**Kick-off: driverless counterbalanced stacker for hospital stores**

A purchasing body for regional hospitals is tendering for trucks to run its central stores at night, when it can't find staff. We will bid with a driverless counterbalanced stacker: a battery truck that carries pallets on forks ahead of its front wheels. Plan on 200 a year.

**Work**
- It carries 1,000 kg at a 500 mm load centre and lifts it 3,000 mm, in 20 s at most.
- Pallets are 800 x 1,200 and 1,000 x 1,200 mm.
- A night is 8 hours on one charge: 15 pallets an hour, 50 m each way, at 0.9 m/s laden.
- The dock ramp is 4%. The truck must also stand on it with the load fully raised.

**Buildings**
- Doors are 2.5 m high, and lanes take a truck 1.25 m wide.
- Parking bays are 3.0 m long.
- Suspended floors limit the empty truck to 2,800 kg.
- It must turn into racks from a 3.6 m aisle, with 200 mm to spare.
- No wires or tracks may be laid in the floors.

**What it must fit**
- The 48 V docking chargers are installed already. They press on two power contacts, one 100 mm above the other, centred 200 mm above the floor. Two pilot contacts lie between them, 124 mm apart.
- Forks hang to ISO 2328 class 2, so that sites can fit their own.
- The tender calls for ISO 3691-4, and for wear parts that any dealer can supply for ten years.

**Money and shop**
The tender is scored mostly on price, so the works cost must stay under €24,000. We are steel fabricators. Tooling for the whole truck may cost €15,000, and our one machining centre has two free days a week.

## Design

## What a tonne ahead of the wheels asks

The pallet rests against a stop 122 mm ahead of the load axle, so the load acts 622 mm ahead of it: 622 kg m. I want 1.4 times that from the empty truck, 871 kg m.

- Ballast: 605 kg x 1.087 m = 658 kg m
- Battery: 150 x 0.65 = 98
- Drive unit: about 80 x 1.19 = 95
- Base plate: 196 x 0.81 = 159
- Forks: about -50

That makes 960 kg m before the side plates count. The 2,800 kg limit is why the ballast stands at the far end.

At the point of tipping, all 3,450 kg rests on the two load wheels: 3,450 x 9.81 / 2 = 17 kN each. This is my design load for them.

## Main choices

| Question | Taken | Rejected |
|---|---|---|
| 3 m lift under a 2.5 m door | Two-stage mast; rams of 1,500 stroke, doubled by chains | Single mast: 3,000 of travel plus a 407 carriage needs 3.4 m of rail |
| Drive | One rear wheel that drives and steers | Two driven load wheels: better grip laden, but a second motor, gearbox, brake and inverter against the cost aim |
| Ballast | Ten steel plates, 100 thick | Concrete: 252 litres on the same 0.156 m² would stand 1.6 m high, above the body |
| Rear cover | Vacuum-formed | Injection moulding: a mould this size would exceed the whole tooling budget |

## The mast

Both stages use one channel, 144 x 50 x 18. Its flanges stand 108 apart and guide bought 107.7 rollers. The payload acts 738 mm ahead of the rails: 9,810 x 738 = 7.2 kNm. Over two rails of 126,000 mm³ each, that is 29 MPa.

The rams lift the inner mast once and the carriage twice. With about 250 kg of carriage and 206 kg of inner mast (estimates), 2 x 1,250 + 206 = 2,706 kg, or 26.5 kN. Two 45 mm bores give 31.8 kN at 10 MPa. An 8 ml pump at 2,750 rpm moves them at about 105 mm/s, and so the forks at 210.

A 35 mm rod, 1,537 mm free, buckles at π² x 205,000 x 73,700 / 1,537² = 63 kN. The relief valve allows 19. Each rod floats 2.5 mm in its socket, so the rollers alone guide the mast.

Each chain carries 6.1 kN and breaks at 49.

## One wheel that drives and steers

| Axis | Needed | Available |
|---|---|---|
| Traction, 4% ramp and 2% rolling | 3,450 x 9.81 x 0.06 x 0.125 = 254 Nm | 12 Nm x 30 x 0.92 = 330 Nm |
| Brake, same ramp | 169 Nm | 23 x 30 = 690 Nm |
| Steering at a stand | 0.6 x 16,000 N x 0.03 m = 290 Nm | 2.4 x 40 x 5.33 x 0.88 = 450 Nm |
| Lift | 26.5 kN | 31.8 kN |

The gearbox hangs from a slewing bearing under a 25 mm plate. Steering covers ±90 degrees, so the truck can pivot about the middle of its load axle. The rear corner then sweeps 1,568 mm and a 1,000 x 1,200 pallet 1,413. With 200 to spare, that needs 3.18 m of aisle.

## Load wheels

Each 210 x 70 tyre turns on two 6208 bearings on a stub axle. A full-speed bend pulls at most 1.05² / (2 x 1.188) = 0.46 m/s², or 1.6 kN on both wheels. I allow 1.5 kN on each. The bearing centres are only 18 mm apart, so the worse one sees 8.5 + 1.5 x 105 / 18 = 17 kN, against a static rating of about 19.

## Pieces, for fabricators at 200 a year

Flat plate and sawn stock do most of the work. Milling is kept to the drive unit's seats, the carriage's lips, the fork-tip shoes and the charging block.

| Pieces | Material | Process and what it asks |
|---|---|---|
| Chassis plates, skirt, fenders | S235, 6 to 25 | Laser, some bent or rolled, welded |
| Ballast | S235, 100 | Flame-cut; one shape, turned over for the other side |
| Rails | S355 channel | Sawn; one section for both stages |
| Mast ties | S355, 35 | Plasma-cut, drilled |
| Drive plate | S355, 25 | Laser; bearing and servo seats finished in one set-up |
| Axles, ram sockets, roller stubs | S355 | Turned |
| Wheel hubs | Ductile iron | Turned from cast hollow bar |
| Ring gear, pinion | 42CrMo4 | Hobbed, teeth induction hardened |
| Sheaves; guide wheels | C45; acetal | Turned |
| Door, hood, top cover, console | DC01, 2 to 3 | Laser, bent where needed |
| Rear cover | ABS, 3.6 | Vacuum-formed; flanks open 2 in 100 to leave the tool |
| Charging block and bars | Phenolic laminate, copper | Milled; sawn |

Forks, motors, gearbox, slewing bearing, rollers, rams, power pack, battery, scanners and switches are bought. That covers most of the wear parts for ten years, but not our own gears, sheaves and guide wheels.

## Finding the way, power and leads

A navigation scanner on the mast head looks round at about 2.2 m, so the floors need nothing. Two safety scanners guard the rear corners, and a contact edge runs along the sides and rear of the rim.

Driving takes (3,450 + 2,450) x 9.81 x 0.02 x 50 m / 0.75 = 77 kJ a pallet, and one full lift 26.5 kN x 1.5 m / 0.6 = 66 kJ. Fifteen an hour is 0.6 kW, plus about 0.3 kW for controls: 7.2 kWh a night. The battery holds 48 x 300 = 14.4 kWh.

The drive unit's leads hang from an arm on the steering axis, so they twist instead of sweeping. Fork sensor leads ride in carriers beside the chains, over wheels that bend them to the chains' own radius of 58 mm. The two ram hoses run under the battery tray.

## Building and servicing

1. Weld and paint the chassis; fit the load wheels.
2. Lower in the drive unit on its plate, then the ballast.
3. Slide the carriage into the inner mast, and that into the outer one. Set the mast on two dowels and shim it plumb.
4. Hang the forks; fit the head, hydraulics, electrics, battery and covers.

The battery slides out through a side door. To change the drive wheel, the truck is jacked and the wheel steered across. Its screws are then reached through a window behind the charging plate.

## Check against the brief

| Target | Verdict |
|---|---|
| 1,000 kg at 500 mm | Met on static moment |
| Raised load on a 4% ramp | To be tested once the load wheels have brakes; estimated to tip at 9 degrees |
| 3,000 mm in 20 s | Met by calculation: 14.3 s |
| Both pallet sizes | Met: forks locked 533 across enter 800, 1,000 and 1,200 mm faces. At 681 they would strike the outer blocks of an 800 mm face, which stand 600 apart, and no one is there at night to move them in. Through a 1,200 face the tips stand 235 mm out behind a pallet 800 deep; the buyer must be asked whether that room is free |
| 0.9 m/s laden | Met by calculation: 1.05, console end first |
| 4% ramp | Torque met; grip to be tested |
| 15 pallets an hour | To be tested; driving and one lift take 110 s of the 240 |
| 8 hours | Met by estimate, with half the charge left |
| 2.5 m high, 1.25 wide, 3.0 long | Met: 2.25, 1.096, 2.715 |
| 2,800 kg | Met by estimate: 2,450, to be weighed |
| 3.6 m aisle | Met: 3.18 |
| No floor wires | Met |
| Docking chargers | Met: bars 100 apart, centred at 199, pilots 124 apart |
| ISO 2328 class 2 | Met for the carriage; a site's own forks would need the bore and threads for the tip sensors. For plain forks, a clamp-on sensor has to be worked out |
| ISO 3691-4 | Not met until the fork-side scanners and load wheel brakes are in; then to be tested |
| Wear parts for ten years | Met: tyres, bearings, rollers and chains are catalogue parts; our gears, sheaves and guide wheels aren't, so dealers get drawings of all the wear parts we make, with leave to have them made |
| €24,000 | Not costed; served by the single drive unit, plate ballast and formed cover. Quotes and shop hours must be added up before release, with the brakes and scanners still to come |
| €15,000 of tooling | Not costed; the rear cover needs the main forming tool, for which we need a toolmaker's price |
| Two machining days a week | To be tested; served by few milled pieces. At about four trucks a week each has half a day, and the milling hours have yet to be set against that |

Trade-offs, with what must still change:
- No safety scanner looks past the forks, so the truck creeps at 0.3 m/s forks first. That can still crush someone against a rack: safety scanners must cover this side too, and where they can see past a 1,200 mm wide load has to be worked out.
- A pallet 1,200 deep has its centre at 600 mm, which cuts the load to 622 / 0.722 = 861 kg. No driver judges the weight, so a pressure sensor on the power pack reads it once a pallet is off the floor. The truck then lifts no more than 861 kg, or 1,000 kg where the order gives a depth of 1,000 mm or less. The 139 kg between them show as 2 x 139 x 9.81 / 3,181 mm² = 0.86 MPa; how much of that the mast's friction hides is to be tested.
- The load wheel bearings have little margin against side thrust, so they must be set further apart when the axles are redrawn for brakes, and the tyres' life at 17 kN is to be tested.
- The drive wheel is lightest when laden, so a wet ramp is its worst case. The only brake acts through it, so the load wheels need spring-applied brakes too, at some cost in money. Bearings fill the hubs, so the brakes must sit inside the side plates, on axles that turn with the wheels; the room there is still to be checked.

Open points, not yet in the model that follows:
- Holding up its release: fork-side scanners, load wheel brakes, load wheel bearings set further apart.
- Not holding it up: clamp-on tip sensors.

design.py (build123d, millimetres) builds the pieces and their assembly, and ends with product, the parts list, where each made piece names the folder of its shop programs. Part 1 of 5:

FILE: design.py
"""Driverless counterbalanced stacker: 1,000 kg at 500 mm, 3 m lift, 48 V.

The origin lies on the floor near the load axle. +x points to the console end, -y to the door side.
"""

import functools
import math
from collections import namedtuple

from build123d import *


# ---------------------------------------------------------------- sizes

# Chassis
SIDE_Y, SIDE_T = 475, 20  # outer face and thickness of the side plates
BAY_Y = SIDE_Y - SIDE_T
BASE_Z, BASE_T = 75, 20
DECK_Z = BASE_Z + BASE_T
RIM_X, RIM_Y = 131, 517
RIM = [(RIM_X, RIM_Y), (1475, RIM_Y, 85), (1590, 0, 1800)]  # half of the plan: corners with their radii
SKIRT_X, SKIRT_T, SKIRT_TOP = 1270, 8, 320
TAIL_R = 1450
TAIL = [(1343, SIDE_Y, 30), (1436, 385, 30), (1530, 0, TAIL_R)]
FRONT_X, FRONT_T = 450, 15  # front bulkhead
REAR_X, REAR_T, REAR_TOP = 840, 10, 1150  # rear bulkhead
TRAY_TOP, SHELF_TOP, SHELF_T = 205, 885, 10  # battery tray and electronics shelf
RUNNER, RUNNER_T, RUNNER_L, RUNNER_PLAY, SCREW_SUNK = (80, 25), 8, 880, 1, 1  # the angles on which the battery slides
BATTERY_Z = TRAY_TOP + RUNNER_T
WALL_Y, WALL_T, WALL_END = 235, 25, 1420  # walls of the drive bay
WEIGHT_T, WEIGHT_LAYERS = 100, 5  # counterweight
WEIGHT = [(865, 275), (1390, 275), (1390, 300), (1245, 443), (865, 443)]  # the cut corner lets a hand down to the scanner's screws
WEIGHT_RODS = [(960, 360), (1240, 350)]
DOOR_X, DOOR_Z, DOOR_GAP, DOOR_T = (473, 822), (212, 862), 3, 2
PIVOT, PIVOT_HOLE, SHOULDER = (492, -SIDE_Y + 10), 8.3, 6  # the door's axis
LATCH, TONGUE_T, TONGUE_RAMP = (752, 585), 6, (6, 2.5)
DOOR_STOP_X, BUFFER, BUFFER_SQUEEZE = 752, (50, 12, 3), 0.5
HATCH, HATCH_SIZE = (680, 1000), (112, 102, 10)
SIDE_STOP, STOP_SEAT = (489, 1002), (54, 6)  # the seat is as thick as a 22 mm button can clamp
SHACKLE, LUG_T, LUG_REACH = (1052, 1050), 15, 26
GUARD_T, GUARD_H, SCANNER_L = 2, 102, 78
CHARGE_X, CHARGE_Z, CHARGE_SIZE, CHARGE_T = 1516, 199, (304, 172), 6
BLOCK_T, BLOCK_BEVEL, COPPER_T, COPPER_SUNK, POCKET_PLAY = 25, 19, 12, 10, 0.6
POST_D, POST_L, POST_SPIGOT, POST_STUD, POST_HOLE = 18, 75, (10, 7), (10, 22), 20  # terminal posts, M10 for 150 A
LUG_PALM, LUG_BARREL, LUG_L, SPRING_WASHER_T = (24, 4), 17, 45, 2.5  # for 70 mm2
SKIRT_WINDOW = (150, 144)  # behind the charging plate: for its posts, and for a key on the drive wheel's screws
POWER_BAR, POWER_BAR_Z, PILOT_BAR, PILOT_BAR_Y = (204, 32), 50, (80, 20), 62
RELIEF_D, RELIEF_IN = 5, 1.5  # in the corners of the bars' pockets

# Load wheels
AXLE_X, WHEEL_D, WHEEL_W, WHEEL_Y = 12, 210, 70, 478
AXLE_Z = WHEEL_D / 2
HUB_D, TYRE_SEAT, HUB_RIM, HUB_W, WHEEL_SEAT = 126, 126.2, 132, 65, 17
WHEEL_BEARING = (40, 80, 18)  # 6208-2RS
FENDER_R, FENDER_T = 112, 6

# Drive unit
STEER_X, STEER_RANGE = 1200, 90
DRIVE_D, DRIVE_W, DRIVE_HUB_D = 250, 100, 190
DRIVE_Z = DRIVE_D / 2
PLATE_Z, PLATE_T, PLATE_X = 375, 25, (980, 1432)
PLATE_TOP = PLATE_Z + PLATE_T
MODULE, RING_TEETH, PINION_TEETH, BACKLASH = 3, 96, 18, 0.15
ROOT_R = {RING_TEETH: 1.2, PINION_TEETH: 1.5}  # as the hob leaves the roots
RING_Z, RING_T, SLEW_BORE, SLEW_RACE, SLEW_D, SLEW_H = 312, 25, 150, 215, 280, 32
PINION_X = MODULE * (RING_TEETH + PINION_TEETH) / 2
PINION_Z, PINION_T, SERVO_SHAFT, SERVO_PILOT = 310, 29, 35, 56
SPLINES, SPLINE_BORE, SPLINE_D, SPLINE_W, SPLINE_R = 6, 23, 28, 6, 0.5  # ISO 14; 56 MPa on the flanks at the peak torque
SLEW_PILOT, PILOT_PLAY = (225, 5), 0.05  # centres the slewing bearing in the drive plate
WEB_Z, WEB_T, FLANGE_T = 10, 20, 11  # the drive wheel's web, from its outer face, and the shaft's flange
AXLE_BEARING, AXLE_BEARINGS_Y, AXLE_SEAL_T = (45, 85, 20.75), (2, 134), 8  # taper rollers 30209, C 66 kN: the inner one takes 15
LIFTING_EYES = [(-120, -180), (130, 180)]  # M12, in the drive plate
MOTOR_Z, MOTOR_TOP, BRAKE_H = RING_Z + RING_T + SLEW_H, 600, 52
COUNTER_Y, HELICAL_RATIO, BEVEL_RATIO = 100, 5, 6
SPUR_CASE_R, SPUR_CASE_Z = 93, (260, 295)  # the gearbox's housing round its helical wheel
SWITCH_H, SWITCH_GAP = 14, 2  # so the flag passes 6 over the heads of the slewing screws
FLAG_Z, FLAG_W, FLAG_T, FLAG_REACH = PLATE_TOP + SWITCH_H + SWITCH_GAP, 40, 4, 180
SWITCH_ANGLE, STOP_ANGLE = 99, 96  # the flag's edge trips a switch at 92; at 96 the housing meets a stop
STOP_BAR, STOP_Z = (50, 25), 266
STOP_L = round(WALL_Y - SPUR_CASE_R - COUNTER_Y * math.sin(math.radians(STOP_ANGLE - 90)), 1)
ARM_R, ARM_Z, ARM_W, ARM_T, ARM_BEND, ARM_FOOT, ARM_ANGLE = 155, 900, 60, 10, 16, 85, -45

# Mast
LIFT = 1500  # stroke of the rams; the chains double it
RAIL_X, RAIL_W, RAIL_H, RAIL_T, RAIL_Z = 128, 144, 50, 18, (60, 2040)
RAIL_FRONT, RAIL_REAR = RAIL_X - RAIL_W / 2, RAIL_X + RAIL_W / 2
OUTER_Y, INNER_Y = 350, 297  # backs of the channels
TIE_T, TIE_Y = 35, 366
LOWER_TIE_Z, MID_TIE_Z, TOP_TIE_Z = 917, 1654, RAIL_Z[1]
MID_TIE_X, TOP_TIE_X, TIE_NOTCH_X = 346, 388, 276
FOOT_T, HEADER_T, DOUBLER_X = 25, 25, 139
MAST_SHIM, TIE_SCREWS_Y, ACCESS_D = (50, 3), (-330, -160, 160, 330), 30  # the shims set the mast plumb
ROLLER, ROLLER_LAND = (45, 107.7, 31), 62  # mast guide ball roller
STUB_COLLAR, STUB_SPIGOT, ROLLER_SHIM = 2.8, 30, (45, 55, 1)  # shimmed to 0.2 from the channel's web
OVERTRAVEL = 10  # of the carriage, past each end of the rams' stroke
MAST_ROLLERS, CARRIAGE_ROLLERS, INNER_TIES = (125, 480), (150, 470), (300, 700)  # heights
RAM, RAM_D, RAM_BORE, ROD_D = (242, 299), 55, 45, 35
ROD_FLOAT, ROD_PIN_Z = 2.5, 13  # the rod floats in its socket, so that the rollers alone guide the inner mast
RAM_Z, RAM_TOP, SOCKET_Z = DECK_Z + FOOT_T, 1790, (1801, 1845)
SHEAVE_X, SHEAVE_Z, SHEAVE_R = 222, 1965, 58  # the radius is that of the chain's pins
SHEAVE_BEARING, SHEAVE_W, SHEAVE_RIM, HANGER_T = (30, 72, 19), 27, 2.5, 25  # 6306-2RS
HANGER_Y = INNER_Y - RAIL_H - HANGER_T
CHAIN_Y, CHAIN_W, CHAIN_H = 205, 20, 15  # leaf chain LH1034: it breaks at 49 kN, and carries 6
CARRIER_Y, CARRIER_W, CARRIER_H = 161, 40, 14
ANCHOR_L, ANCHOR_TOPS, ANCHOR_WASHER, JAM_NUT_H = 220, (350, 1763), (17, 30, 3), 8
DUCT_X, DUCT_Y, UPPER_DUCT = 324, 205, (355, 220, 1720)
LOOM_HOLE, LOOM_CHAMFER = 22, 1.5  # an M12 plug passes beside a lead

# Carriage to ISO 2328 class 2, and forks
FACE_X, LIP_T, LIP_H, CARRIAGE_Z, CARRIAGE_Y = -30, 16, 14, (86, 493), 358
CARRIAGE_T, LIP_ANGLE, HOOK_H, HOOK_PLAY = 20, 20, 13, (0.5, 0.8)  # play behind the lips, and under the lower one
BAR_T, BAR_H, CHEEK_Y, CROSS_Z, CROSS_T = 20, 80, 224, 250, 25
BAR_BACK = FACE_X + CARRIAGE_T + BAR_T
WAIST_X, WAIST_Z = 134, (195, 330)  # the cheeks are cut back round the anchors' nuts
FORK_LOOM = (34, CROSS_Z + CROSS_T + 22)  # x and height of the tip sensors' leads, between the cheeks
PALLET_STOP, PALLET_STOP_T, PALLET_STOP_Z = (80, 120), 6, (52, 176)  # it keeps a pallet 17 ahead of the tyres
BEAM_Z = 72  # of the pallet sensor: an EN 13698-1 pallet's block on the floor, and its deck when carried
SHOE_X, SHOE_W, SHOE_T, SHOE_RAMP = (-25, 35), 60, 12, 30  # under each fork tip
TIP_SENSOR, CABLE_WAY_D, CABLE_WAY_Z = ((-8, 18), 24, 8), 8, 38.5
FORK_L, FORK_W, FORK_T, FORK_Y, FORK_Z, FORK_TOP = 1070, 125, 45, 204, 5, 546  # 533 across, to enter an 800 face too
FORK_TIP = FACE_X - FORK_T - FORK_L
LOCK_Y, NOTCH_PITCH = -37, 74
BACKREST_X, BACKREST_Y, BACKREST_Z, FLAT = -52, 432, (650, 997), (40, 8)
SLAT_PITCH, POST_T, LEG_T, LEG_FOOT = 119, 20, 12, 300

# Covers
COVER_WALL, COVER_GAP, COVER_RAKE, COVER_FOOT = 3.6, 1, 4, (1226, 294)
COVER_DRAFT = 0.02  # of the flanks
BUSH_D, BUSH_L, BUSH_FLANGE = 7.5, 6.8, 2.9  # under the cover's screws
ROOF_X, ROOF_Z, ROOF_FALL, ROOF_T = 1272, 1272, 1.75, 2
EAVE_Y, EAVE_DROP = 380, 59
POCKET_SLOPE, POCKET_RAKE, FLUTE_DEPTH = 24, 1.3, 0.075  # a flute's depth is a part of its radius
POCKET = [(138, 784), (192, 912), (300, 846), (296, 250)]  # the sunk panel of the rear face: y, z
CHEEK_FLUTES = [((1294, 340, 1225), (1440, 288, 1080)), ((1290, 379, 1193), (1432, 324, 1056)), ((1287, 420, 1158), (1418, 362, 1035))]
CORNER_FLUTES = [(413, 332, 500), (366, 338, 532), (328, 365, 565)]  # y, from z, to z
CONSOLE_T, BUTTON_X, BUTTON_ROWS, SOCKETS = 3, 162, (48, -8, -63), [(-29, -80), (29, -80)]
CONSOLE_PLATE, CONSOLE_MARGIN = [(211, -104, 14), (268, 101, 14)], 2  # it lies flush in a recess
CONSOLE_WINDOW = [(160, -95, 8), (186, -72, 8), (215, 55, 8), (190, 82, 8)]
SCREEN, SCREEN_CUT = (196, 122, 9), (164, 96)

# Sensor head
HEAD_X, HEAD_Y, HEAD_T = (310, 441, 594), (190, 54), 2  # front, shoulder, nose; half widths at shoulder and nose
HEAD_Z, HEAD_EAVE, HEAD_RIDGE, HEAD_BASE_T = TOP_TIE_Z, 2156, 2218, 10
NAV_X, NAV_D, HEIGHT = 459, 90, 2250
BEACON, CAMERA_Z, PEEP_Z = (394, 2125), 2166, 2099
HOOD_FOOT = TOP_TIE_Z + TIE_T + 0.5  # where the hood passes over the top tie
HEAD_BLOCK, HOOD_ENTRY = (20, 45), (26, 44, 3)  # the entries are open below: the hood goes on over leads that are plugged in

# Electrics and hydraulics
BATTERY, BATTERY_FEET = ((510, 815), (-400, 440), 560), (560, 765)
PANEL_X, PANEL_T, PANEL_Y, PANEL_Z = REAR_X + REAR_T, 10, (-440, 60), (690, 1130)
PACK = (PANEL_X, 290, 922)
BOARD, BOARD_SIZE, STANDOFF = (660, 215), (150, 110, 1.6), 10
BOARD_HOLES = [(x * (BOARD_SIZE[0] / 2 - 6), y * (BOARD_SIZE[1] / 2 - 6)) for x in (-1, 1) for y in (-1, 1)] + [(0, -33), (0, 33)]
BOARD_PLUGS = {**{name: (66, -20 + 12 * k) for k, name in enumerate(("brake", "valve", "main", "charging", "precharge", "pressure"))}, "supply": (66, -35),
               "drives": (51, -46), "battery": (32, -46), "computer": (13, -46), "safety": (-12, -46), "fan": (-35, -46), "horn": (-49, -46),
               "lamps": (-66, -24), "fork supply": (-66, 24), "fork signals": (-40, 46), "radio": (-12, 46), "console": (28, 46)}
GROMMET_HOLE, SHELF_LOOM_X = 40, 520
LOOM_SLOT, LOOM_SLOTS = (70, 140, 20), (790, 1036)  # in the rear bulkhead: width, height and corner; heights
BUMPER_LEAD, SPOT_LEAD = (1445, 150), (522, 70)
LOOM_Z, LOOM_SLOT_Y, HOSE_Y, HOSE_Z = 830, 110, 170, 155
HOSE_HOLES = [(s * HOSE_Y, HOSE_Z) for s in (-1, 1)]
FRONT_HOLES, SHELF_HOLES = [(y, LOOM_Z) for y in (-DUCT_Y, 0, DUCT_Y)] + HOSE_HOLES, [(SHELF_LOOM_X, y) for y in (-DUCT_Y, 0, DUCT_Y)]

# ISO metric threads and fasteners
PITCH = {3: 0.5, 4: 0.7, 5: 0.8, 6: 1, 8: 1.25, 10: 1.5, 12: 1.75, 16: 2, 20: 2.5}
CLEARANCE = {3: 3.4, 4: 4.5, 5: 5.5, 6: 6.6, 8: 9, 10: 11, 12: 13.5, 16: 17.5, 20: 22}
CAP_HEAD = {3: 5.5, 4: 7, 5: 8.5, 6: 10, 8: 13, 10: 16, 12: 18, 16: 24}
BUTTON_HEAD = {5: 9.5, 6: 10.5, 10: 17.5}
HEXAGON = {5: (8, 4.7), 10: (16, 8.4), 12: (18, 10.8), 16: (24, 14.8), 20: (30, 18)}  # across flats, height of the nut
FOOT_DOWEL, PLATE_DOWEL, DOWEL_PLAY = (12, 36), (10, 32), 0.05  # ISO 2338 m6: tight in the chassis, free in what is set on it

# ---------------------------------------------------------------- outlines and features

UP, DOWN, AFT, FORE = (0, 0, 1), (0, 0, -1), (1, 0, 0), (-1, 0, 0)
SIDES = (-1, 1)
CUT = Mode.SUBTRACT
HERE = Location()


def unit(a, b):
    return (Vector(*b[:2]) - Vector(*a[:2])).normalized()


def polar(r, angle, centre=(0, 0)):
    return centre[0] + r * math.cos(math.radians(angle)), centre[1] + r * math.sin(math.radians(angle))


def ring_of(count, r, first=0):
    return [polar(r, first + 360 * k / count) for k in range(count)]


def four(dx, dy):
    return [(x * dx, y * dy) for x in SIDES for y in SIDES]


def outline(corners, closed=True):
    """A wire through corners (x, y) or (x, y, radius)."""
    stops, edges = [], []
    for k, c in enumerate(corners):
        p, r = Vector(*c[:2]), c[2] if len(c) > 2 else 0
        if r and (closed or 0 < k < len(corners) - 1):
            u, v = unit(c, corners[k - 1]), unit(c, corners[(k + 1) % len(corners)])
            half = math.acos(u.dot(v)) / 2
            stops.append((p + u * (r / math.tan(half)), p + (u + v).normalized() * (r / math.sin(half) - r), p + v * (r / math.tan(half))))
        else:
            stops.append((p,))
    for k, stop in enumerate(stops):
        following = stops[(k + 1) % len(stops)][0]
        if len(stop) == 3:
            edges.append(Edge.make_three_point_arc(*stop))
        if (closed or k < len(stops) - 1) and (stop[-1] - following).length > 1e-6:
            edges.append(Edge.make_line(stop[-1], following))
    return Wire(edges)


def region(corners):
    face = Face(outline(corners))
    return face if face.normal_at().Z > 0 else -face


def shifted(corners, by, closed=True):
    """The same corners with every side moved to its right: outward, if they run anticlockwise."""
    out = []
    for k, c in enumerate(corners):
        u = unit(corners[k - 1], c) if closed or k else unit(c, corners[1])
        v = unit(c, corners[(k + 1) % len(corners)]) if closed or k < len(corners) - 1 else u
        p = Vector(*c[:2]) + Vector(u.Y + v.Y, -u.X - v.X) * (by / (1 + u.dot(v)))
        out.append((p.X, p.Y, max(c[2] + math.copysign(1, u.cross(v).Z) * by, 0) if len(c) > 2 and c[2] else 0))
    return out


def strip(corners, t):
    """The section of bent sheet that lies to the left of an open run of corners."""
    return region([(*corners[0][:2], 0), *corners[1:-1], (*corners[-1][:2], 0), *shifted(corners, -t, closed=False)[::-1]])


def both_y(half):
    """Corners given for y >= 0: first mirrored, then back along the +y side."""
    return [(c[0], -c[1], *c[2:]) for c in half if c[1]] + half[::-1]


def both_x(half):
    """Corners given for x >= 0, and back along the -x side."""
    return half + [(-c[0], *c[1:]) for c in half[::-1] if c[0]]


def oblong(xs, ys, r=0):
    (x0, x1), (y0, y1) = sorted(xs), sorted(ys)
    return [(x0, y0, r), (x1, y0, r), (x1, y1, r), (x0, y1, r)]


def about(middle, size):
    return middle - size / 2, middle + size / 2


def spot(at, way=UP):
    return Location(Plane(at, z_dir=way))


def upright(y):
    """For a plate sketched in x and z: it lies on the -y side of y."""
    return Location(Plane.XZ.offset(-y))


def across(x):
    """For a plate sketched in y and z: it lies on the +x side of x."""
    return Location(Plane.YZ.offset(x))


def side(s, x, y, z):
    """A place on side s of the truck, with its z pointing outward and its y up."""
    return Location(Plane((x, s * y, z), x_dir=(-s, 0, 0), z_dir=(0, s, 0)))


def slab(corners, t, at=HERE, mode=Mode.ADD):
    extrude(at * region(corners), t, dir=Plane(at).z_dir, mode=mode)


def block(xs, ys, zs, r=0, mode=Mode.ADD):
    slab(oblong(xs, ys, r), abs(zs[1] - zs[0]), Pos(0, 0, min(zs)), mode)


def peg(d, zs, at=HERE, mode=Mode.ADD):
    with Locations(at * Pos(0, 0, sum(zs) / 2)):
        Cylinder(d / 2, abs(zs[1] - zs[0]), mode=mode)


def turned(profile, at=HERE, mode=Mode.ADD):
    """Revolves corners (radius, z) about the z of a place."""
    revolve(at * Location(Plane.XZ) * region(profile), Axis(at), mode=mode)


def holes(d, points, t):
    for p in points:
        peg(d, (-1, t + 1), Pos(*p), CUT)


def blind_hole(d, depth, at):
    turned([(0, 1), (d / 2, 1), (d / 2, -depth), (0, -depth - 0.3 * d)], at, CUT)


def collar(bore, d, z0, z1, edge=0.5):
    """The profile of a ring with its four edges broken."""
    r, R = bore / 2, d / 2
    return [(r + edge, z0), (R - edge, z0), (R, z0 + edge), (R, z1 - edge), (R - edge, z1), (r + edge, z1), (r, z1 - edge), (r, z0 + edge)]


# A set of like screws: spots are the faces under their heads, and grip is what they pass before the thread.
Screws = namedtuple("Screws", "standard d length grip spots")


def cap_screws(d, length, grip, spots):
    return Screws("ISO4762", d, length, grip, list(spots))


def button_screws(d, length, grip, spots):
    return Screws("ISO7380", d, length, grip, list(spots))


def on(place, z, points, way=UP):
    return [place * spot((x, y, z), way) for x, y in points]


def clearance(screws, place=HERE, counterbore=0, sunk=0):
    """Their through holes in the piece that stands at place."""
    for s in screws.spots:
        peg(CLEARANCE[screws.d], (-screws.grip - 1, 1), place.inverse() * s, CUT)
        if counterbore:
            peg(CAP_HEAD[screws.d] + 2, (0, counterbore + 1), place.inverse() * s, CUT)
        if screws.standard == "ISO10642":
            turned([(0, sunk), (1.12 * screws.d + 0.2 + sunk, sunk), (0, -1.12 * screws.d - 0.2)], place.inverse() * s, CUT)


def tapped(screws, place=HERE, through=0):
    """Their threads: through a plate of that thickness, or blind, with the tap drill's run-out and point."""
    d, pitch = screws.d, PITCH[screws.d]
    depth, core = screws.length - screws.grip + 1.5 * pitch, (d - pitch) / 2
    floor = -depth - 2 * pitch
    blind = [(0, 1), (d / 2, 1), (d / 2, -depth), (core, -depth), (core, floor), (0, floor - 0.6 * core)]
    for s in screws.spots:
        turned(oblong((0, d / 2), (-through - 1, 1)) if through else blind, place.inverse() * s * Pos(0, 0, -screws.grip), CUT)


def thread(male, d, pitch, zs, at=HERE):
    return {"male": male, "d": d, "pitch": pitch, "from": list((at * Pos(0, 0, zs[0])).position), "to": list((at * Pos(0, 0, zs[1])).position)}


def threads(screws, place=HERE):
    """The same threads, as a bought unit lists them."""
    return [thread(False, screws.d, PITCH[screws.d], (-screws.grip, -screws.length - 1.5 * PITCH[screws.d]), place.inverse() * s) for s in screws.spots]


def only(screws, *which):
    return screws._replace(spots=[screws.spots[k] for k in which])


def facet(a, b, c):
    n = (Vector(b) - Vector(a)).cross(Vector(c) - Vector(a)).normalized()
    return Plane(a, x_dir=Vector(b) - Vector(a), z_dir=n if n.Z > 0 else -n)


def roof_z(x):
    return ROOF_Z - (ROOF_X - x) * math.tan(math.radians(ROOF_FALL))


def seam_x(z):
    """The raked front edge of the rear cover."""
    return COVER_FOOT[0] - (z - COVER_FOOT[1]) * math.tan(math.radians(COVER_RAKE))


def flank_y(x, z):
    """The inside of the rear cover's flank, which opens toward the seam."""
    return SIDE_Y + COVER_GAP + (TAIL[0][0] - COVER_FOOT[0] + seam_x(z) - x) * COVER_DRAFT


def corner_frame(s, along, out=0):
    """On the slanted rear corner of side s, at floor level: x points outward."""
    u = unit(TAIL[0], TAIL[1])
    n = Vector(-u.Y, u.X)
    p = Vector(*TAIL[0][:2]) + u * along + n * out
    return Location(Plane((p.X, s * p.Y, 0), x_dir=(n.X, s * n.Y, 0), z_dir=UP))


# ---------------------------------------------------------------- where the pieces stand

BASE_AT, TRAY_AT, SHELF_AT = Pos(0, 0, BASE_Z), Pos(0, 0, TRAY_TOP - SHELF_T), Pos(0, 0, SHELF_TOP - SHELF_T)
SIDE_AT = {-1: upright(-BAY_Y), 1: upright(SIDE_Y)}
WALL_AT = {-1: upright(-WALL_Y), 1: upright(WALL_Y + WALL_T)}
FRONT_AT, REAR_AT, PANEL_AT = across(FRONT_X), across(REAR_X), across(PANEL_X)
WHEEL_AT = {s: side(s, AXLE_X, WHEEL_Y, AXLE_Z) for s in SIDES}
STEER_AT = Pos(STEER_X, 0, 0)
PLATE_AT, SERVO_AT = STEER_AT * Pos(0, 0, PLATE_Z), STEER_AT * Pos(PINION_X, 0, PLATE_TOP)
RING_AT, PINION_AT = STEER_AT * Pos(0, 0, RING_Z), STEER_AT * Pos(PINION_X, 0, PINION_Z) * Rot(0, 0, 180 / PINION_TEETH)
DRIVE_AT = side(1, STEER_X, -DRIVE_W / 2, DRIVE_Z)
SWITCH_AT = {s: STEER_AT * Rot(0, 0, s * SWITCH_ANGLE) * Pos(-FLAG_REACH + 8, 0, PLATE_TOP) for s in (*SIDES, 0)}  # both limits, and straight ahead
STOPS_AT = [STEER_AT * Pos(s * COUNTER_Y, -WALL_Y, STOP_Z) for s in SIDES]
ARM_AT = STEER_AT * Rot(0, 0, ARM_ANGLE)
CONNECTOR_AT = ARM_AT * across(ARM_R + ARM_T) * Pos(0, 820) * Rot(0, 0, 90)
FOOT_DOWELS_AT = [Pos(415, s * 180, DECK_Z) for s in SIDES]
PLATE_DOWELS_AT = [Pos(STEER_X, s * (WALL_Y + WALL_T / 2), PLATE_Z) for s in SIDES]
SHIMS_AT = [across(FRONT_X - MAST_SHIM[1]) * Pos(y, LOWER_TIE_Z + TIE_T / 2) for y in TIE_SCREWS_Y]
RUNNERS_AT = [Pos(x + s * (RUNNER_T + RUNNER_PLAY), 0, TRAY_TOP) * Rot(0, 0, 90 + 90 * s) for s, x in zip(SIDES, BATTERY[0])]
SIDE_STOPS_AT = [side(s, SIDE_STOP[0], SIDE_Y, SIDE_STOP[1]) for s in SIDES]
FOOT_AT, LOWER_TIE_AT, MID_TIE_AT, TOP_TIE_AT = (Pos(0, 0, z) for z in (DECK_Z, LOWER_TIE_Z, MID_TIE_Z, TOP_TIE_Z))
RAM_AT = {s: Pos(RAM[0], s * RAM[1], RAM_Z) for s in SIDES}
SADDLE_AT = {s: Pos(TIE_NOTCH_X, s * RAM[1], MID_TIE_Z - 20) * across(0) for s in SIDES}
SOCKET_AT = {s: Pos(RAM[0], s * RAM[1], SOCKET_Z[0]) for s in SIDES}
SHEAVE_AT = {s: side(s, SHEAVE_X, HANGER_Y, SHEAVE_Z) * Rot(0, 180, 0) for s in SIDES}  # z points inward
STUBS_AT = [side(s, RAIL_X, INNER_Y, z) for s in SIDES for z in MAST_ROLLERS] + [side(s, RAIL_X, CHEEK_Y + POST_T, z) for s in SIDES for z in CARRIAGE_ROLLERS]
FALLS = (SHEAVE_X - SHEAVE_R, SHEAVE_X + SHEAVE_R)  # x of the chains' front and rear falls
ANCHORS_AT = [Pos(x, s * CHAIN_Y, top) for x, top in zip(FALLS, ANCHOR_TOPS) for s in SIDES]
CROSS_AT = Pos(0, 0, CROSS_Z)
BRACKETS_AT = [Pos(x, s * CARRIER_Y, z) * Rot(0, 0, a) for x, z, a in ((FALLS[0], CROSS_Z + CROSS_T, 180), (FALLS[1], MID_TIE_Z + TIE_T, 0)) for s in SIDES]
POST_AT = {-1: upright(-CARRIAGE_Y), 1: upright(CARRIAGE_Y + POST_T)}
LEG_AT = {-1: upright(-CARRIAGE_Y - POST_T), 1: upright(CARRIAGE_Y + POST_T + LEG_T)}
FORK_AT = {s: upright(s * FORK_Y + FORK_W / 2) for s in SIDES}
TIP_AT = {s: Pos(FORK_TIP + 95, s * FORK_Y, FORK_Z + 22) for s in SIDES}
COVER_AT = Location((COVER_FOOT[0], 0, COVER_FOOT[1]), (0, 90 - COVER_RAKE, 0))
CONSOLE = Plane((1368, 0, 1176), x_dir=(0, 1, 0), z_dir=(1, 0, 1))
CONSOLE_AT = Location(CONSOLE) * Pos(0, 0, -CONSOLE_T)
CHIN = facet((1472, 0, 1072), (1472, 1, 1072), (1486, 0, 790))  # the flat face under the console
AERIAL_AT = Location(CHIN) * Pos(0, -80, -COVER_WALL) * Rot(180, 0, 0)  # behind plastic, as the steel would screen it
CONSOLE_FACE = CONSOLE_AT * Pos(0, 0, CONSOLE_T)
KNOBS_AT = [CONSOLE_FACE * Pos(s * BUTTON_X, v) for s in SIDES for v in BUTTON_ROWS]  # stop, selector, yellow; white, key, green
HEAD_BASE_AT = Pos(0, 0, HEAD_Z - HEAD_BASE_T)
HEAD_BLOCKS_AT = [Location(Plane((x, y, HEAD_Z), x_dir=way, z_dir=UP)) * Pos(-HEAD_T - HEAD_BLOCK[0] / 2) for x, y, way in
                  ((412, -HEAD_Y[0], (0, -1, 0)), (412, HEAD_Y[0], (0, 1, 0)), (HEAD_X[2], 0, AFT))]
NAV_AT, CAMERA_AT, SPOT_AT = Pos(NAV_X, 0, HEAD_Z), Pos(550, 0, HEAD_Z), Pos(540, 0, HEAD_Z - HEAD_BASE_T)
ENTRY_AT = [side(s, 333, HEAD_Y[0], HOOD_FOOT) for s in SIDES]
FORK_LAMP_AT = Pos(60, -OUTER_Y, TOP_TIE_Z + TIE_T)
GUARD_AT = {s: corner_frame(s, 36) * Pos(0, 0, DECK_Z + 2) for s in SIDES}
BLOCK_AT = across(CHARGE_X) * Pos(0, CHARGE_Z)
COPPER_AT = [BLOCK_AT * Pos(x, y, BLOCK_T - COPPER_SUNK) for x, y in ((0, POWER_BAR_Z), (0, -POWER_BAR_Z), (-PILOT_BAR_Y, 0), (PILOT_BAR_Y, 0))]
HATCH_AT, LATCH_AT = side(-1, HATCH[0], SIDE_Y, HATCH[1]), side(-1, LATCH[0], SIDE_Y, LATCH[1])
SHACKLE_AT = {s: Pos(SHACKLE[0], s * (SIDE_Y + LUG_REACH), SHACKLE[1]) for s in SIDES}
PANEL_FACE = PANEL_AT * Pos(0, 0, PANEL_T)
INVERTER_AT = [PANEL_FACE * Pos(y, 1020) for y in (-345, -160)]  # traction, pump
STEER_DRIVE_AT, CONVERTER_AT = PANEL_FACE * Pos(-345, 770), PANEL_FACE * Pos(-160, 770)
CONTACTOR_AT, FUSE_AT = [PANEL_FACE * Pos(0, z) for z in (1080, 750)], PANEL_FACE * Pos(0, 915)  # main, charging
BRANCH_AT = [PANEL_FACE * Pos(-345, 870) * Rot(0, 0, 180), PANEL_FACE * Pos(-160, 870)]  # fuses of the steering drive and the converter
PRECHARGE_AT = PANEL_AT * Pos(-250, 645)
COMPUTER_AT, SAFETY_AT, RADIO_AT, HORN_AT = (Pos(x, y, SHELF_TOP) for x, y in ((670, -190), (670, 20), (760, -370), (670, 380)))
BOARD_AT, FAN_AT = Pos(*BOARD, SHELF_TOP + STANDOFF), across(FRONT_X + FRONT_T) * Pos(-190, 1090)
BATTERY_AT, PACK_AT, HEIGHT_AT = Pos(0, 0, BATTERY_Z), Pos(*PACK), Pos(290, 0, RAM_Z)
JUNCTION_AT, PALLET_AT = Pos(150, 60, CROSS_Z + CROSS_T), across(BAR_BACK) * Pos(0, BEAM_Z)
CARRIAGE_AT, PALLET_STOP_AT = across(FACE_X), Pos(FACE_X - PALLET_STOP[0] / 2, 0, 0)
POSTS_AT = [at * spot((0, 0, 0), DOWN) for at in COPPER_AT[:2]]
CABLE_LUGS_AT = [Location(Plane((at * Pos(0, 0, POST_L)).position, x_dir=(0, -1, 0), z_dir=FORE)) for at in POSTS_AT]

# ---------------------------------------------------------------- screws

# Screws are 8.8 or better. Those that go into tapped metal are set with medium-strength threadlocker.
FOOT_SCREWS = cap_screws(16, 45, FOOT_T, on(FOOT_AT, FOOT_T, [(400, y) for y in (-270, -90, 90, 270)]))
TIE_SCREWS = cap_screws(16, 45, FRONT_T + MAST_SHIM[1], [at * Pos(0, 0, FRONT_T + MAST_SHIM[1]) for at in SHIMS_AT])
SADDLE_SCREWS = cap_screws(8, 35, 25, [p for s in SIDES for p in on(SADDLE_AT[s], 25, [(-25, -3), (25, -3)])])
ROD_SCREWS = Screws("ISO4026", 8, 40, 0, [SOCKET_AT[s] * spot((33.5, 0, ROD_PIN_Z), AFT) for s in SIDES])
SHEAVE_SCREWS = cap_screws(8, 20, 5, [SHEAVE_AT[s] * Pos(0, 0, 94) for s in SIDES])
STOP_SCREWS = cap_screws(10, 16, 0, [side(s, RAIL_X, INNER_Y - RAIL_T, CARRIAGE_ROLLERS[0] - ROLLER[1] / 2 - CAP_HEAD[10] / 2 - OVERTRAVEL) * Rot(0, 180, 0) for s in SIDES])
LEG_SCREWS = button_screws(10, 30, LEG_T, [side(s, BACKREST_X, CARRIAGE_Y + POST_T + LEG_T, z) for s in SIDES for z in (322, 456)])
CARRIER_SCREWS = cap_screws(6, 16, 4, [at * Pos(22, 0, 4) for at in BRACKETS_AT])
TIP_SCREWS = cap_screws(3, 10, 4.5, [p for s in SIDES for p in on(TIP_AT[s], -4.5, [(-2, -7), (-2, 7)], DOWN)])
SHOE_SCREWS = Screws("ISO10642", 5, 20, SHOE_T, [p for s in SIDES for p in on(TIP_AT[s], -SHOE_T, [(sum(SHOE_X) / 2, y) for y in (-21, 21)], DOWN)])
PALLET_STOP_SCREWS = cap_screws(10, 25, PALLET_STOP_T, on(CARRIAGE_AT, -PALLET_STOP_T, [(s * 28, 156) for s in SIDES], DOWN))
CAP_SCREWS = Screws("ISO10642", 6, 16, 5, [p for s in SIDES for p in on(WHEEL_AT[s], WHEEL_W, ring_of(3, 52, 10))])
PLATE_SCREWS = cap_screws(12, 45, PLATE_T, on(PLATE_AT, PLATE_T, [(x - STEER_X, s * (WALL_Y + WALL_T / 2)) for s in SIDES for x in (1010, 1130, 1270, 1390)]))
SLEW_SCREWS = cap_screws(10, 45, PLATE_T, on(PLATE_AT, PLATE_T, ring_of(6, 126, 30)))
MOTOR_SCREWS = cap_screws(10, 80, MOTOR_Z + 10 - RING_Z, on(STEER_AT, MOTOR_Z + 10, ring_of(6, 90, 30)))
BRAKE_SCREWS = cap_screws(6, 65, BRAKE_H, on(STEER_AT, MOTOR_TOP + BRAKE_H, ring_of(3, 56, 60)))
ENCODER_SCREWS = cap_screws(4, 10, 3, on(STEER_AT, MOTOR_TOP + BRAKE_H + 3, ring_of(2, 33, 90)))
HUB_SCREWS = cap_screws(10, 30, WEB_T, on(DRIVE_AT, WEB_Z, ring_of(5, 45, 90), DOWN))
SERVO_SCREWS = cap_screws(8, 30, 10, on(SERVO_AT, 10, four(41, 41)))
PINION_SCREWS = cap_screws(8, 20, 5, on(PINION_AT, -5, [(0, 0)], DOWN))
FLAG_SCREWS = cap_screws(6, 12, FLAG_T, on(STEER_AT * across(-84), -FLAG_T, [(s * 10, FLAG_Z + 32) for s in SIDES], DOWN))
ARM_SCREWS = cap_screws(8, 25, ARM_T, on(ARM_AT, PLATE_TOP + ARM_T, [(ARM_R + ARM_FOOT - 18, s * 15) for s in SIDES]))
SWITCH_SCREWS = cap_screws(4, 20, SWITCH_H, [p for at in SWITCH_AT.values() for p in on(at, SWITCH_H, [(-20, 0), (-32, 0)])])
CONNECTOR_SCREWS = cap_screws(5, 12, 4, on(CONNECTOR_AT, 4, [(-50, 0), (50, 0)]))
BUMPER_SCREWS = button_screws(6, 16, 4, on(BASE_AT, -4, both_y([(x, RIM_Y - 13) for x in (190, 570, 950, 1330)] + [(1497, 330), (1528, 110)]), DOWN))
SCANNER_SCREWS = cap_screws(5, 20, SKIRT_T + 2, [GUARD_AT[s] * spot((-SKIRT_T, y, 36), FORE) for s in SIDES for y in (-20, 20)])
BLOCK_WASHER_T, BLOCK_SEAT_D = 1.6, 13
BLOCK_SCREWS = cap_screws(6, 20, 14, on(BLOCK_AT, 14, four(70, 22.5)))
COPPER_SCREWS = cap_screws(6, 16, 10, [p for at, xs in zip(COPPER_AT, [(-30, 30)] * 2 + [(-16, 16)] * 2) for p in on(at, -10, [(x, 0) for x in xs], DOWN)])
BLOCK_WASHERS = [s * Pos(0, 0, -BLOCK_WASHER_T) for s in BLOCK_SCREWS.spots + COPPER_SCREWS.spots]
HATCH_SCREWS = cap_screws(3, 25, SIDE_T, on(HATCH_AT, -SIDE_T, four(46, 41), DOWN))
PIVOT_SCREWS = Screws("ISO7379", 6, 17, SHOULDER, [spot((*PIVOT, DOOR_Z[0] + SHOULDER)), spot((*PIVOT, DOOR_Z[1] - SHOULDER), DOWN)])
LATCH_SCREWS = cap_screws(4, 6, DOOR_T, on(LATCH_AT, -DOOR_T, [(0, -35), (0, -95)], DOWN))
TONGUE_SCREWS = cap_screws(4, 8, 0.2, on(LATCH_AT, -SIDE_T - TONGUE_T, [(0, 0)], DOWN))
COVER_SCREWS = button_screws(5, 20, BUSH_L, [side(s, round(seam_x(z)) + 16, SIDE_Y + BUSH_L, z) for s in SIDES for z in (411, 676, 940)])
ROOF_SCREWS = button_screws(5, 16, ROOF_T, [side(s, x, SIDE_Y + ROOF_T, z) for s in SIDES for x, z in ((568, 1163), (958, 1175), (1149, 1122))])
CONSOLE_SCREWS = button_screws(5, 16, CONSOLE_T + COVER_WALL, on(CONSOLE_FACE, 0, both_x([(198, -88), (241, 84)])))
SCREEN_SCREWS = cap_screws(4, 8, CONSOLE_T, on(CONSOLE_AT, 0, four(90, 52), DOWN))
HEAD_BASE_SCREWS = cap_screws(10, 30, HEAD_BASE_T, on(HEAD_BASE_AT, 0, [(350, y) for y in (-140, 0, 140)], DOWN))
BLOCK_FOOT_SCREWS = cap_screws(6, 20, HEAD_BASE_T, [p for at in HEAD_BLOCKS_AT for p in on(at, -HEAD_BASE_T, [(0, 0)], DOWN)])
HOOD_SCREWS = button_screws(5, 10, HEAD_T, [at * spot((HEAD_BLOCK[0] / 2 + HEAD_T, 0, 30), AFT) for at in HEAD_BLOCKS_AT])
NAV_SCREWS = cap_screws(6, 20, HEAD_BASE_T, on(NAV_AT, -HEAD_BASE_T, four(30, 38), DOWN))
CAMERA_SCREWS = cap_screws(5, 20, HEAD_BASE_T, on(CAMERA_AT, -HEAD_BASE_T, [(0, -14), (0, 14)], DOWN))
SPOT_SCREWS = cap_screws(6, 12, 3, on(SPOT_AT, -3, [(-25, -42), (-25, 42)], DOWN))
FORK_LAMP_SCREWS = cap_screws(6, 16, 3, on(FORK_LAMP_AT, 3, [(50, 0), (70, 0)]))
PANEL_SCREWS = cap_screws(8, 20, PANEL_T, on(PANEL_AT, PANEL_T, [(y, z) for y in (PANEL_Y[0] + 18, -252, PANEL_Y[1] - 18) for z in (PANEL_Z[0] + 14, 860)]))
PACK_SCREWS = cap_screws(10, 25, REAR_T, on(REAR_AT, 0, [(PACK[1] + s * 41, PACK[2]) for s in SIDES], DOWN))
BATTERY_SCREWS = cap_screws(10, 25, 6 + RUNNER_T, on(BATTERY_AT, 6, [(x, BATTERY[1][0] - 20) for x in BATTERY_FEET]))
RUNNER_SCREWS = Screws("ISO10642", 6, 16, RUNNER_T - SCREW_SUNK, [p for at in RUNNERS_AT for p in on(at, RUNNER_T - SCREW_SUNK, [(RUNNER[0] / 2, y) for y in (-360, 0, 360)])])
PRECHARGE_SCREWS = cap_screws(5, 12, 4, on(PRECHARGE_AT, 4, [(-53, 0), (53, 0)]))
STANDOFFS = Screws("standoff", 3, 6, 0, on(BOARD_AT, -STANDOFF, BOARD_HOLES))
BOARD_SCREWS = cap_screws(3, 6, BOARD_SIZE[2], on(BOARD_AT, BOARD_SIZE[2], BOARD_HOLES))
FAN_SCREWS = cap_screws(4, 50, 38, on(FAN_AT, 38, four(52.5, 52.5)))
HEIGHT_SCREWS = cap_screws(6, 16, 4, on(HEIGHT_AT, 4, [(0, -42), (0, 42)]))
JUNCTION_SCREWS = cap_screws(5, 16, 4, on(JUNCTION_AT, 4, [(0, -42), (0, 42)]))
PALLET_SCREWS = cap_screws(5, 16, 4, on(PALLET_AT, 4, [(-14, 68), (14, 68)]))
INVERTER_SCREWS = cap_screws(6, 16, 8, [p for at in INVERTER_AT for p in on(at, 8, four(72, 88))])
MODULE_SCREWS = cap_screws(5, 12, 4, [p for at, dx in ((STEER_DRIVE_AT, 78), (CONVERTER_AT, 78), (CONTACTOR_AT[0], 38), (CONTACTOR_AT[1], 38), (FUSE_AT, 28),
                                                       (BRANCH_AT[0], 43), (BRANCH_AT[1], 43))
                                      for p in on(at, 4, [(-dx, 0), (dx, 0)])])
SHELF_SCREWS = cap_screws(5, 12, 4, [p for at, dx in ((COMPUTER_AT, 110), (SAFETY_AT, 70), (RADIO_AT, 45), (HORN_AT, 50)) for p in on(at, 4, [(-dx, 0), (dx, 0)])])

# ---------------------------------------------------------------- chassis


def make_base_plate():
    with BuildPart() as plate:
        slab(both_y([(210, 385, 10), (RIM_X, 385), *RIM]), BASE_T)
        holes(400, [(STEER_X, 0)], BASE_T)  # the drive wheel swings in it
        holes(22, [BUMPER_LEAD], BASE_T)  # for the bumper's lead
        holes(20, both_y(WEIGHT_RODS), BASE_T)  # M20
        holes(FOOT_DOWEL[0], [tuple(at.position)[:2] for at in FOOT_DOWELS_AT], BASE_T)
        tapped(FOOT_SCREWS, BASE_AT, BASE_T)
        tapped(BUMPER_SCREWS, BASE_AT)
    return plate.part


def side_plate(s):
    nose = FENDER_R + FENDER_T + 8
    edge = [(AXLE_X - 50, 45, 30), (RIM_X - 20, 45, 15), (RIM_X - 1, 70), (RIM_X - 1, DECK_Z), (SKIRT_X, DECK_Z), (SKIRT_X, SKIRT_TOP),
            (1204, 1140, 10), (1145, 1192, 10), (FRONT_X, 1172), (FRONT_X, 1146), (399, 1145, 18), (271, 305, 100), (271, AXLE_Z + nose),
            (AXLE_X - nose - 14, AXLE_Z + nose, 105)]
    with BuildPart() as plate:
        slab(edge, SIDE_T)
        holes(50.5, [(AXLE_X, AXLE_Z)], SIDE_T)
        holes(STOP_SEAT[0] + 0.4, [SIDE_STOP], SIDE_T)
        mine = range(3) if s < 0 else range(3, 6)
        for screws in (ROOF_SCREWS, COVER_SCREWS):
            holes(screws.d, [(p.position.X, p.position.Z) for p in only(screws, *mine).spots], SIDE_T)
        if s < 0:
            slab(oblong(DOOR_X, DOOR_Z, 3), SIDE_T, mode=CUT)
            slab(oblong(about(HATCH[0], 64), about(HATCH[1], 60), 10), SIDE_T, mode=CUT)  # for options; the hatch blanks it
            clearance(HATCH_SCREWS, SIDE_AT[s])
            tapped(PIVOT_SCREWS, SIDE_AT[s])
    return plate.part


def make_door_side_plate():
    return side_plate(-1)


def make_far_side_plate():
    return side_plate(1)


def make_stop_seat():
    """Welded flush into a side plate, under the stop button's yellow plate."""
    with BuildPart() as seat:
        peg(STOP_SEAT[0], (0, STOP_SEAT[1]))
        holes(22.5, [(0, 0)], STOP_SEAT[1])  # IEC 60947-5-1, 22 mm
    return seat.part


def make_front_bulkhead():
    top = roof_z(FRONT_X) - ROOF_T - 2
    with BuildPart() as plate:
        slab(both_x([(BAY_Y, DECK_Z), (BAY_Y, top - 45), (EAVE_Y - 1, top)]), FRONT_T)
        holes(GROMMET_HOLE, FRONT_HOLES, FRONT_T)
        fan = (FRONT_AT.inverse() * FAN_AT).position
        for dy in range(-42, 43, 21):
            slab(oblong(about(fan.X, 84), about(fan.Y + dy, 11), 5.5), FRONT_T, mode=CUT)  # air inlet, too narrow for a finger
        clearance(TIE_SCREWS, FRONT_AT)
        tapped(FAN_SCREWS, FRONT_AT, FRONT_T)
    return plate.part


def make_rear_bulkhead():
    with BuildPart() as plate:
        block((-BAY_Y, BAY_Y), (DECK_Z, REAR_TOP), (0, REAR_T))
        for z in LOOM_SLOTS:
            block(about(LOOM_SLOT_Y, LOOM_SLOT[0]), about(z, LOOM_SLOT[1]), (0, REAR_T), LOOM_SLOT[2], CUT)
        holes(GROMMET_HOLE, HOSE_HOLES, REAR_T)
        clearance(PACK_SCREWS, REAR_AT)
        tapped(PANEL_SCREWS, REAR_AT, REAR_T)
        tapped(PRECHARGE_SCREWS, REAR_AT, REAR_T)
    return plate.part


def make_battery_tray():
    with BuildPart() as plate:
        block((FRONT_X + FRONT_T, REAR_X), (-BAY_Y + 10, BAY_Y), (0, SHELF_T))
        tapped(BATTERY_SCREWS, TRAY_AT, SHELF_T)
        tapped(RUNNER_SCREWS, TRAY_AT, SHELF_T)
    return plate.part


def make_battery_runner():
    """It guides the battery onto its screw holes. At a friction of 0.12 the 150 kg draw out with 180 N."""
    (w, h), hole = RUNNER, (RUNNERS_AT[0].inverse() * BATTERY_SCREWS.spots[0]).position
    with BuildPart() as runner:
        slab([(0, 0), (w, 0), (w, RUNNER_T), (RUNNER_T, RUNNER_T), (RUNNER_T, h), (0, h)], RUNNER_L, upright(RUNNER_L / 2))
        holes(CLEARANCE[10], both_y([(hole.X, hole.Y)]), RUNNER_T)
        clearance(only(RUNNER_SCREWS, 0, 1, 2), RUNNERS_AT[0], sunk=SCREW_SUNK)
    return runner.part


def make_shelf():
    with BuildPart() as plate:
        block((FRONT_X + FRONT_T, REAR_X), (-BAY_Y + 10, BAY_Y), (0, SHELF_T))
        holes(GROMMET_HOLE, SHELF_HOLES, SHELF_T)
        tapped(SHELF_SCREWS, SHELF_AT, SHELF_T)
        tapped(STANDOFFS, SHELF_AT, SHELF_T)
    return plate.part


WALL_X = (REAR_X + REAR_T, WALL_END)


def make_drive_wall():
    with BuildPart() as plate:
        block(WALL_X, (DECK_Z, PLATE_Z), (0, WALL_T))
        blind_hole(PLATE_DOWEL[0], PLATE_DOWEL[1] / 2 + 3, WALL_AT[-1].inverse() * PLATE_DOWELS_AT[0])
        tapped(only(PLATE_SCREWS, *range(4)), WALL_AT[-1])
    return plate.part


def make_skirt():
    with BuildPart() as skirt:
        extrude(Pos(0, 0, DECK_Z) * strip(both_y([(SKIRT_X, SIDE_Y), *TAIL]), SKIRT_T), SKIRT_TOP - DECK_Z)
        clearance(SCANNER_SCREWS)
        for s in SIDES:
            peg(13, (-SKIRT_T - 1, 1), GUARD_AT[s] * spot((0, 0, 20), AFT), CUT)  # the scanner's lead
        (w, h), centre = SKIRT_WINDOW, tail_x(0) - TAIL_R
        fan = [polar(r, math.degrees(math.asin(w / 2 / TAIL_R)), (centre, 0)) for r in (TAIL_R - 20, TAIL_R + 20)]
        slab(both_y(fan), h, Pos(0, 0, CHARGE_Z - h / 2), CUT)
    return skirt.part


def tail_x(y):
    """The skirt's outside, along its long curve."""
    half = math.atan2(TAIL[2][0] - TAIL[1][0], TAIL[1][1])
    return TAIL[2][0] - TAIL_R / math.cos(half) + math.sqrt(TAIL_R**2 - y**2)


def make_fender():
    r, lip = FENDER_R + FENDER_T, 148
    path = [(r, 62 - AXLE_Z), (*polar(r / math.cos(math.radians(lip / 2)), lip / 2), r), polar(r / math.cos(math.radians(4)), lip + 4)]
    with BuildPart() as fender:
        extrude(strip(path, FENDER_T), WHEEL_Y + WHEEL_W - SIDE_Y)
    return fender.part


def make_shackle_lug():
    with BuildPart() as lug:
        slab([(-LUG_REACH, -24), (18, -20, 16), (18, 14, 16), (-LUG_REACH, 14)], LUG_T)
        holes(13, [(0, 0)], LUG_T)
    return lug.part


def make_stop_block():
    """One stops the door, and two hold the battery's far foot down."""
    with BuildPart() as bar:
        block((-30, 30), (-14, 12), (0, 8), 2)
    return bar.part


def make_counterweight():
    with BuildPart() as plate:
        slab([(*c, 10) for c in WEIGHT], WEIGHT_T)
        holes(CLEARANCE[20], WEIGHT_RODS, WEIGHT_T)
    return plate.part


def make_charge_box():
    y = CHARGE_SIZE[0] / 2
    with BuildPart() as box:
        path = both_y([(tail_x(y - CHARGE_T) + 0.05, y), (CHARGE_X, y, 2 * CHARGE_T)])
        extrude(Pos(0, 0, CHARGE_Z - CHARGE_SIZE[1] / 2) * strip(path, CHARGE_T), CHARGE_SIZE[1])
        slab(oblong((-50, 50), (-68, 68), 10), -CHARGE_T, BLOCK_AT, CUT)  # behind the contacts
        for s in SIDES:
            slab(oblong((s * 36, s * 92), (-10, 10), 4), -CHARGE_T, BLOCK_AT, CUT)
        tapped(BLOCK_SCREWS, through=CHARGE_T)
    return box.part


def make_charge_lid():
    y = CHARGE_SIZE[0] / 2
    with BuildPart() as lid:
        block((1440, CHARGE_X), (-y, y), (0, CHARGE_T), 8)
        peg(2 * TAIL_R + 0.2, (0, CHARGE_T), Pos(tail_x(0) - TAIL_R) * Rot(0, 0, 180), CUT)
    return lid.part


def reliefs(size):
    return four(*((s + POCKET_PLAY) / 2 - RELIEF_IN for s in size))

def make_charge_block():
    w, h = CHARGE_SIZE
    face = oblong(about(0, w), about(0, h))
    with BuildPart() as insulator:
        slab(face, BLOCK_T)
        chamfer(insulator.edges().group_by(Axis.Z)[-1], BLOCK_BEVEL)
        for at, size in zip(COPPER_AT, [POWER_BAR] * 2 + [PILOT_BAR] * 2):
            slab(oblong(about(0, size[0] + POCKET_PLAY), about(0, size[1] + POCKET_PLAY), 3 + POCKET_PLAY / 2), COPPER_SUNK, BLOCK_AT.inverse() * at, CUT)
            for corner in reliefs(size):
                peg(RELIEF_D, (0, COPPER_SUNK), BLOCK_AT.inverse() * at * Pos(*corner), CUT)
        clearance(BLOCK_SCREWS, BLOCK_AT)
        clearance(COPPER_SCREWS, BLOCK_AT)
        for post in POSTS_AT:
            peg(POST_HOLE, (-1, BLOCK_T), BLOCK_AT.inverse() * post, CUT)
        for seat in BLOCK_WASHERS:
            peg(BLOCK_SEAT_D, (0, BLOCK_T), BLOCK_AT.inverse() * seat, CUT)
    return insulator.part


def copper_bar(size, k):
    with BuildPart() as bar:
        block(about(0, size[0]), about(0, size[1]), (0, COPPER_T))
        tapped(only(COPPER_SCREWS, 2 * k, 2 * k + 1), COPPER_AT[k])
        if size is POWER_BAR:
            blind_hole(POST_SPIGOT[0] + 0.1, POST_SPIGOT[1] + 0.5, COPPER_AT[k].inverse() * POSTS_AT[k])
    return bar.part


def make_power_bar():
    return copper_bar(POWER_BAR, 0)


def make_pilot_bar():
    return copper_bar(PILOT_BAR, 2)


POST_RELIEF, POST_END = (7.8, (POST_L, POST_L + 3)), POST_L + POST_STUD[1]
POST_PROFILE = [(0, -POST_SPIGOT[1]), (POST_SPIGOT[0] / 2 - 0.5, -POST_SPIGOT[1]), (POST_SPIGOT[0] / 2, 0.5 - POST_SPIGOT[1]), (POST_SPIGOT[0] / 2, 0), (POST_D / 2, 0),
                (POST_D / 2, POST_L), *((POST_RELIEF[0] / 2, z) for z in POST_RELIEF[1]), (POST_STUD[0] / 2, POST_RELIEF[1][1]), (POST_STUD[0] / 2, POST_END - 1),
                (POST_STUD[0] / 2 - 1, POST_END), (0, POST_END)]


def make_terminal_post():
    """Brazed into a power bar. It reaches through the skirt, where its lug and the cable's bend have room."""
    with BuildPart() as post:
        turned(POST_PROFILE)
    return post.part


def make_scanner_guard():
    t, half, top = GUARD_T, 40, GUARD_H
    with BuildPart() as guard:
        extrude(upright(half - 7) * strip([(SCANNER_L + 4, top), (0, top, 2 * t), (0, 0)], t), 2 * half - 14, dir=(0, -1, 0))
        extrude(across(10) * strip([(half, top - 18), (half, top, 2 * t), (-half, top, 2 * t), (-half, top - 18)], t), SCANNER_L - 6, dir=AFT)
        clearance(only(SCANNER_SCREWS, 0, 1), GUARD_AT[-1])
        peg(13, (-1, t + 1), spot((0, 0, 20), AFT), CUT)
    return guard.part


def make_door():
    z0, z1 = DOOR_Z[0] + DOOR_GAP, DOOR_Z[1] - DOOR_GAP
    section = strip([(-BAY_Y, z1), (-SIDE_Y, z1, 2 * DOOR_T), (-SIDE_Y, z0, 2 * DOOR_T), (-BAY_Y, z0)], DOOR_T)
    with BuildPart() as door:
        extrude(across(DOOR_X[0] + DOOR_GAP + 1) * section, DOOR_X[1] - DOOR_X[0] - 2 * DOOR_GAP - 1, dir=AFT)
        for p in PIVOT_SCREWS.spots:
            peg(PIVOT_HOLE, (-4, 1), p, CUT)
        block(about(DOOR_STOP_X, BUFFER[0] + 10), (-BAY_Y - BUFFER[2] + BUFFER_SQUEEZE, -BAY_Y), (z1 - DOOR_T, z1), mode=CUT)  # for the buffer
        peg(16.5, (-DOOR_T - 1, 1), LATCH_AT, CUT)
        clearance(LATCH_SCREWS)
    return door.part


def make_hatch():
    w, h, t = HATCH_SIZE
    with BuildPart() as hatch:
        block(about(0, w), about(0, h), (0, t), 4)
        tapped(HATCH_SCREWS, HATCH_AT)
    return hatch.part
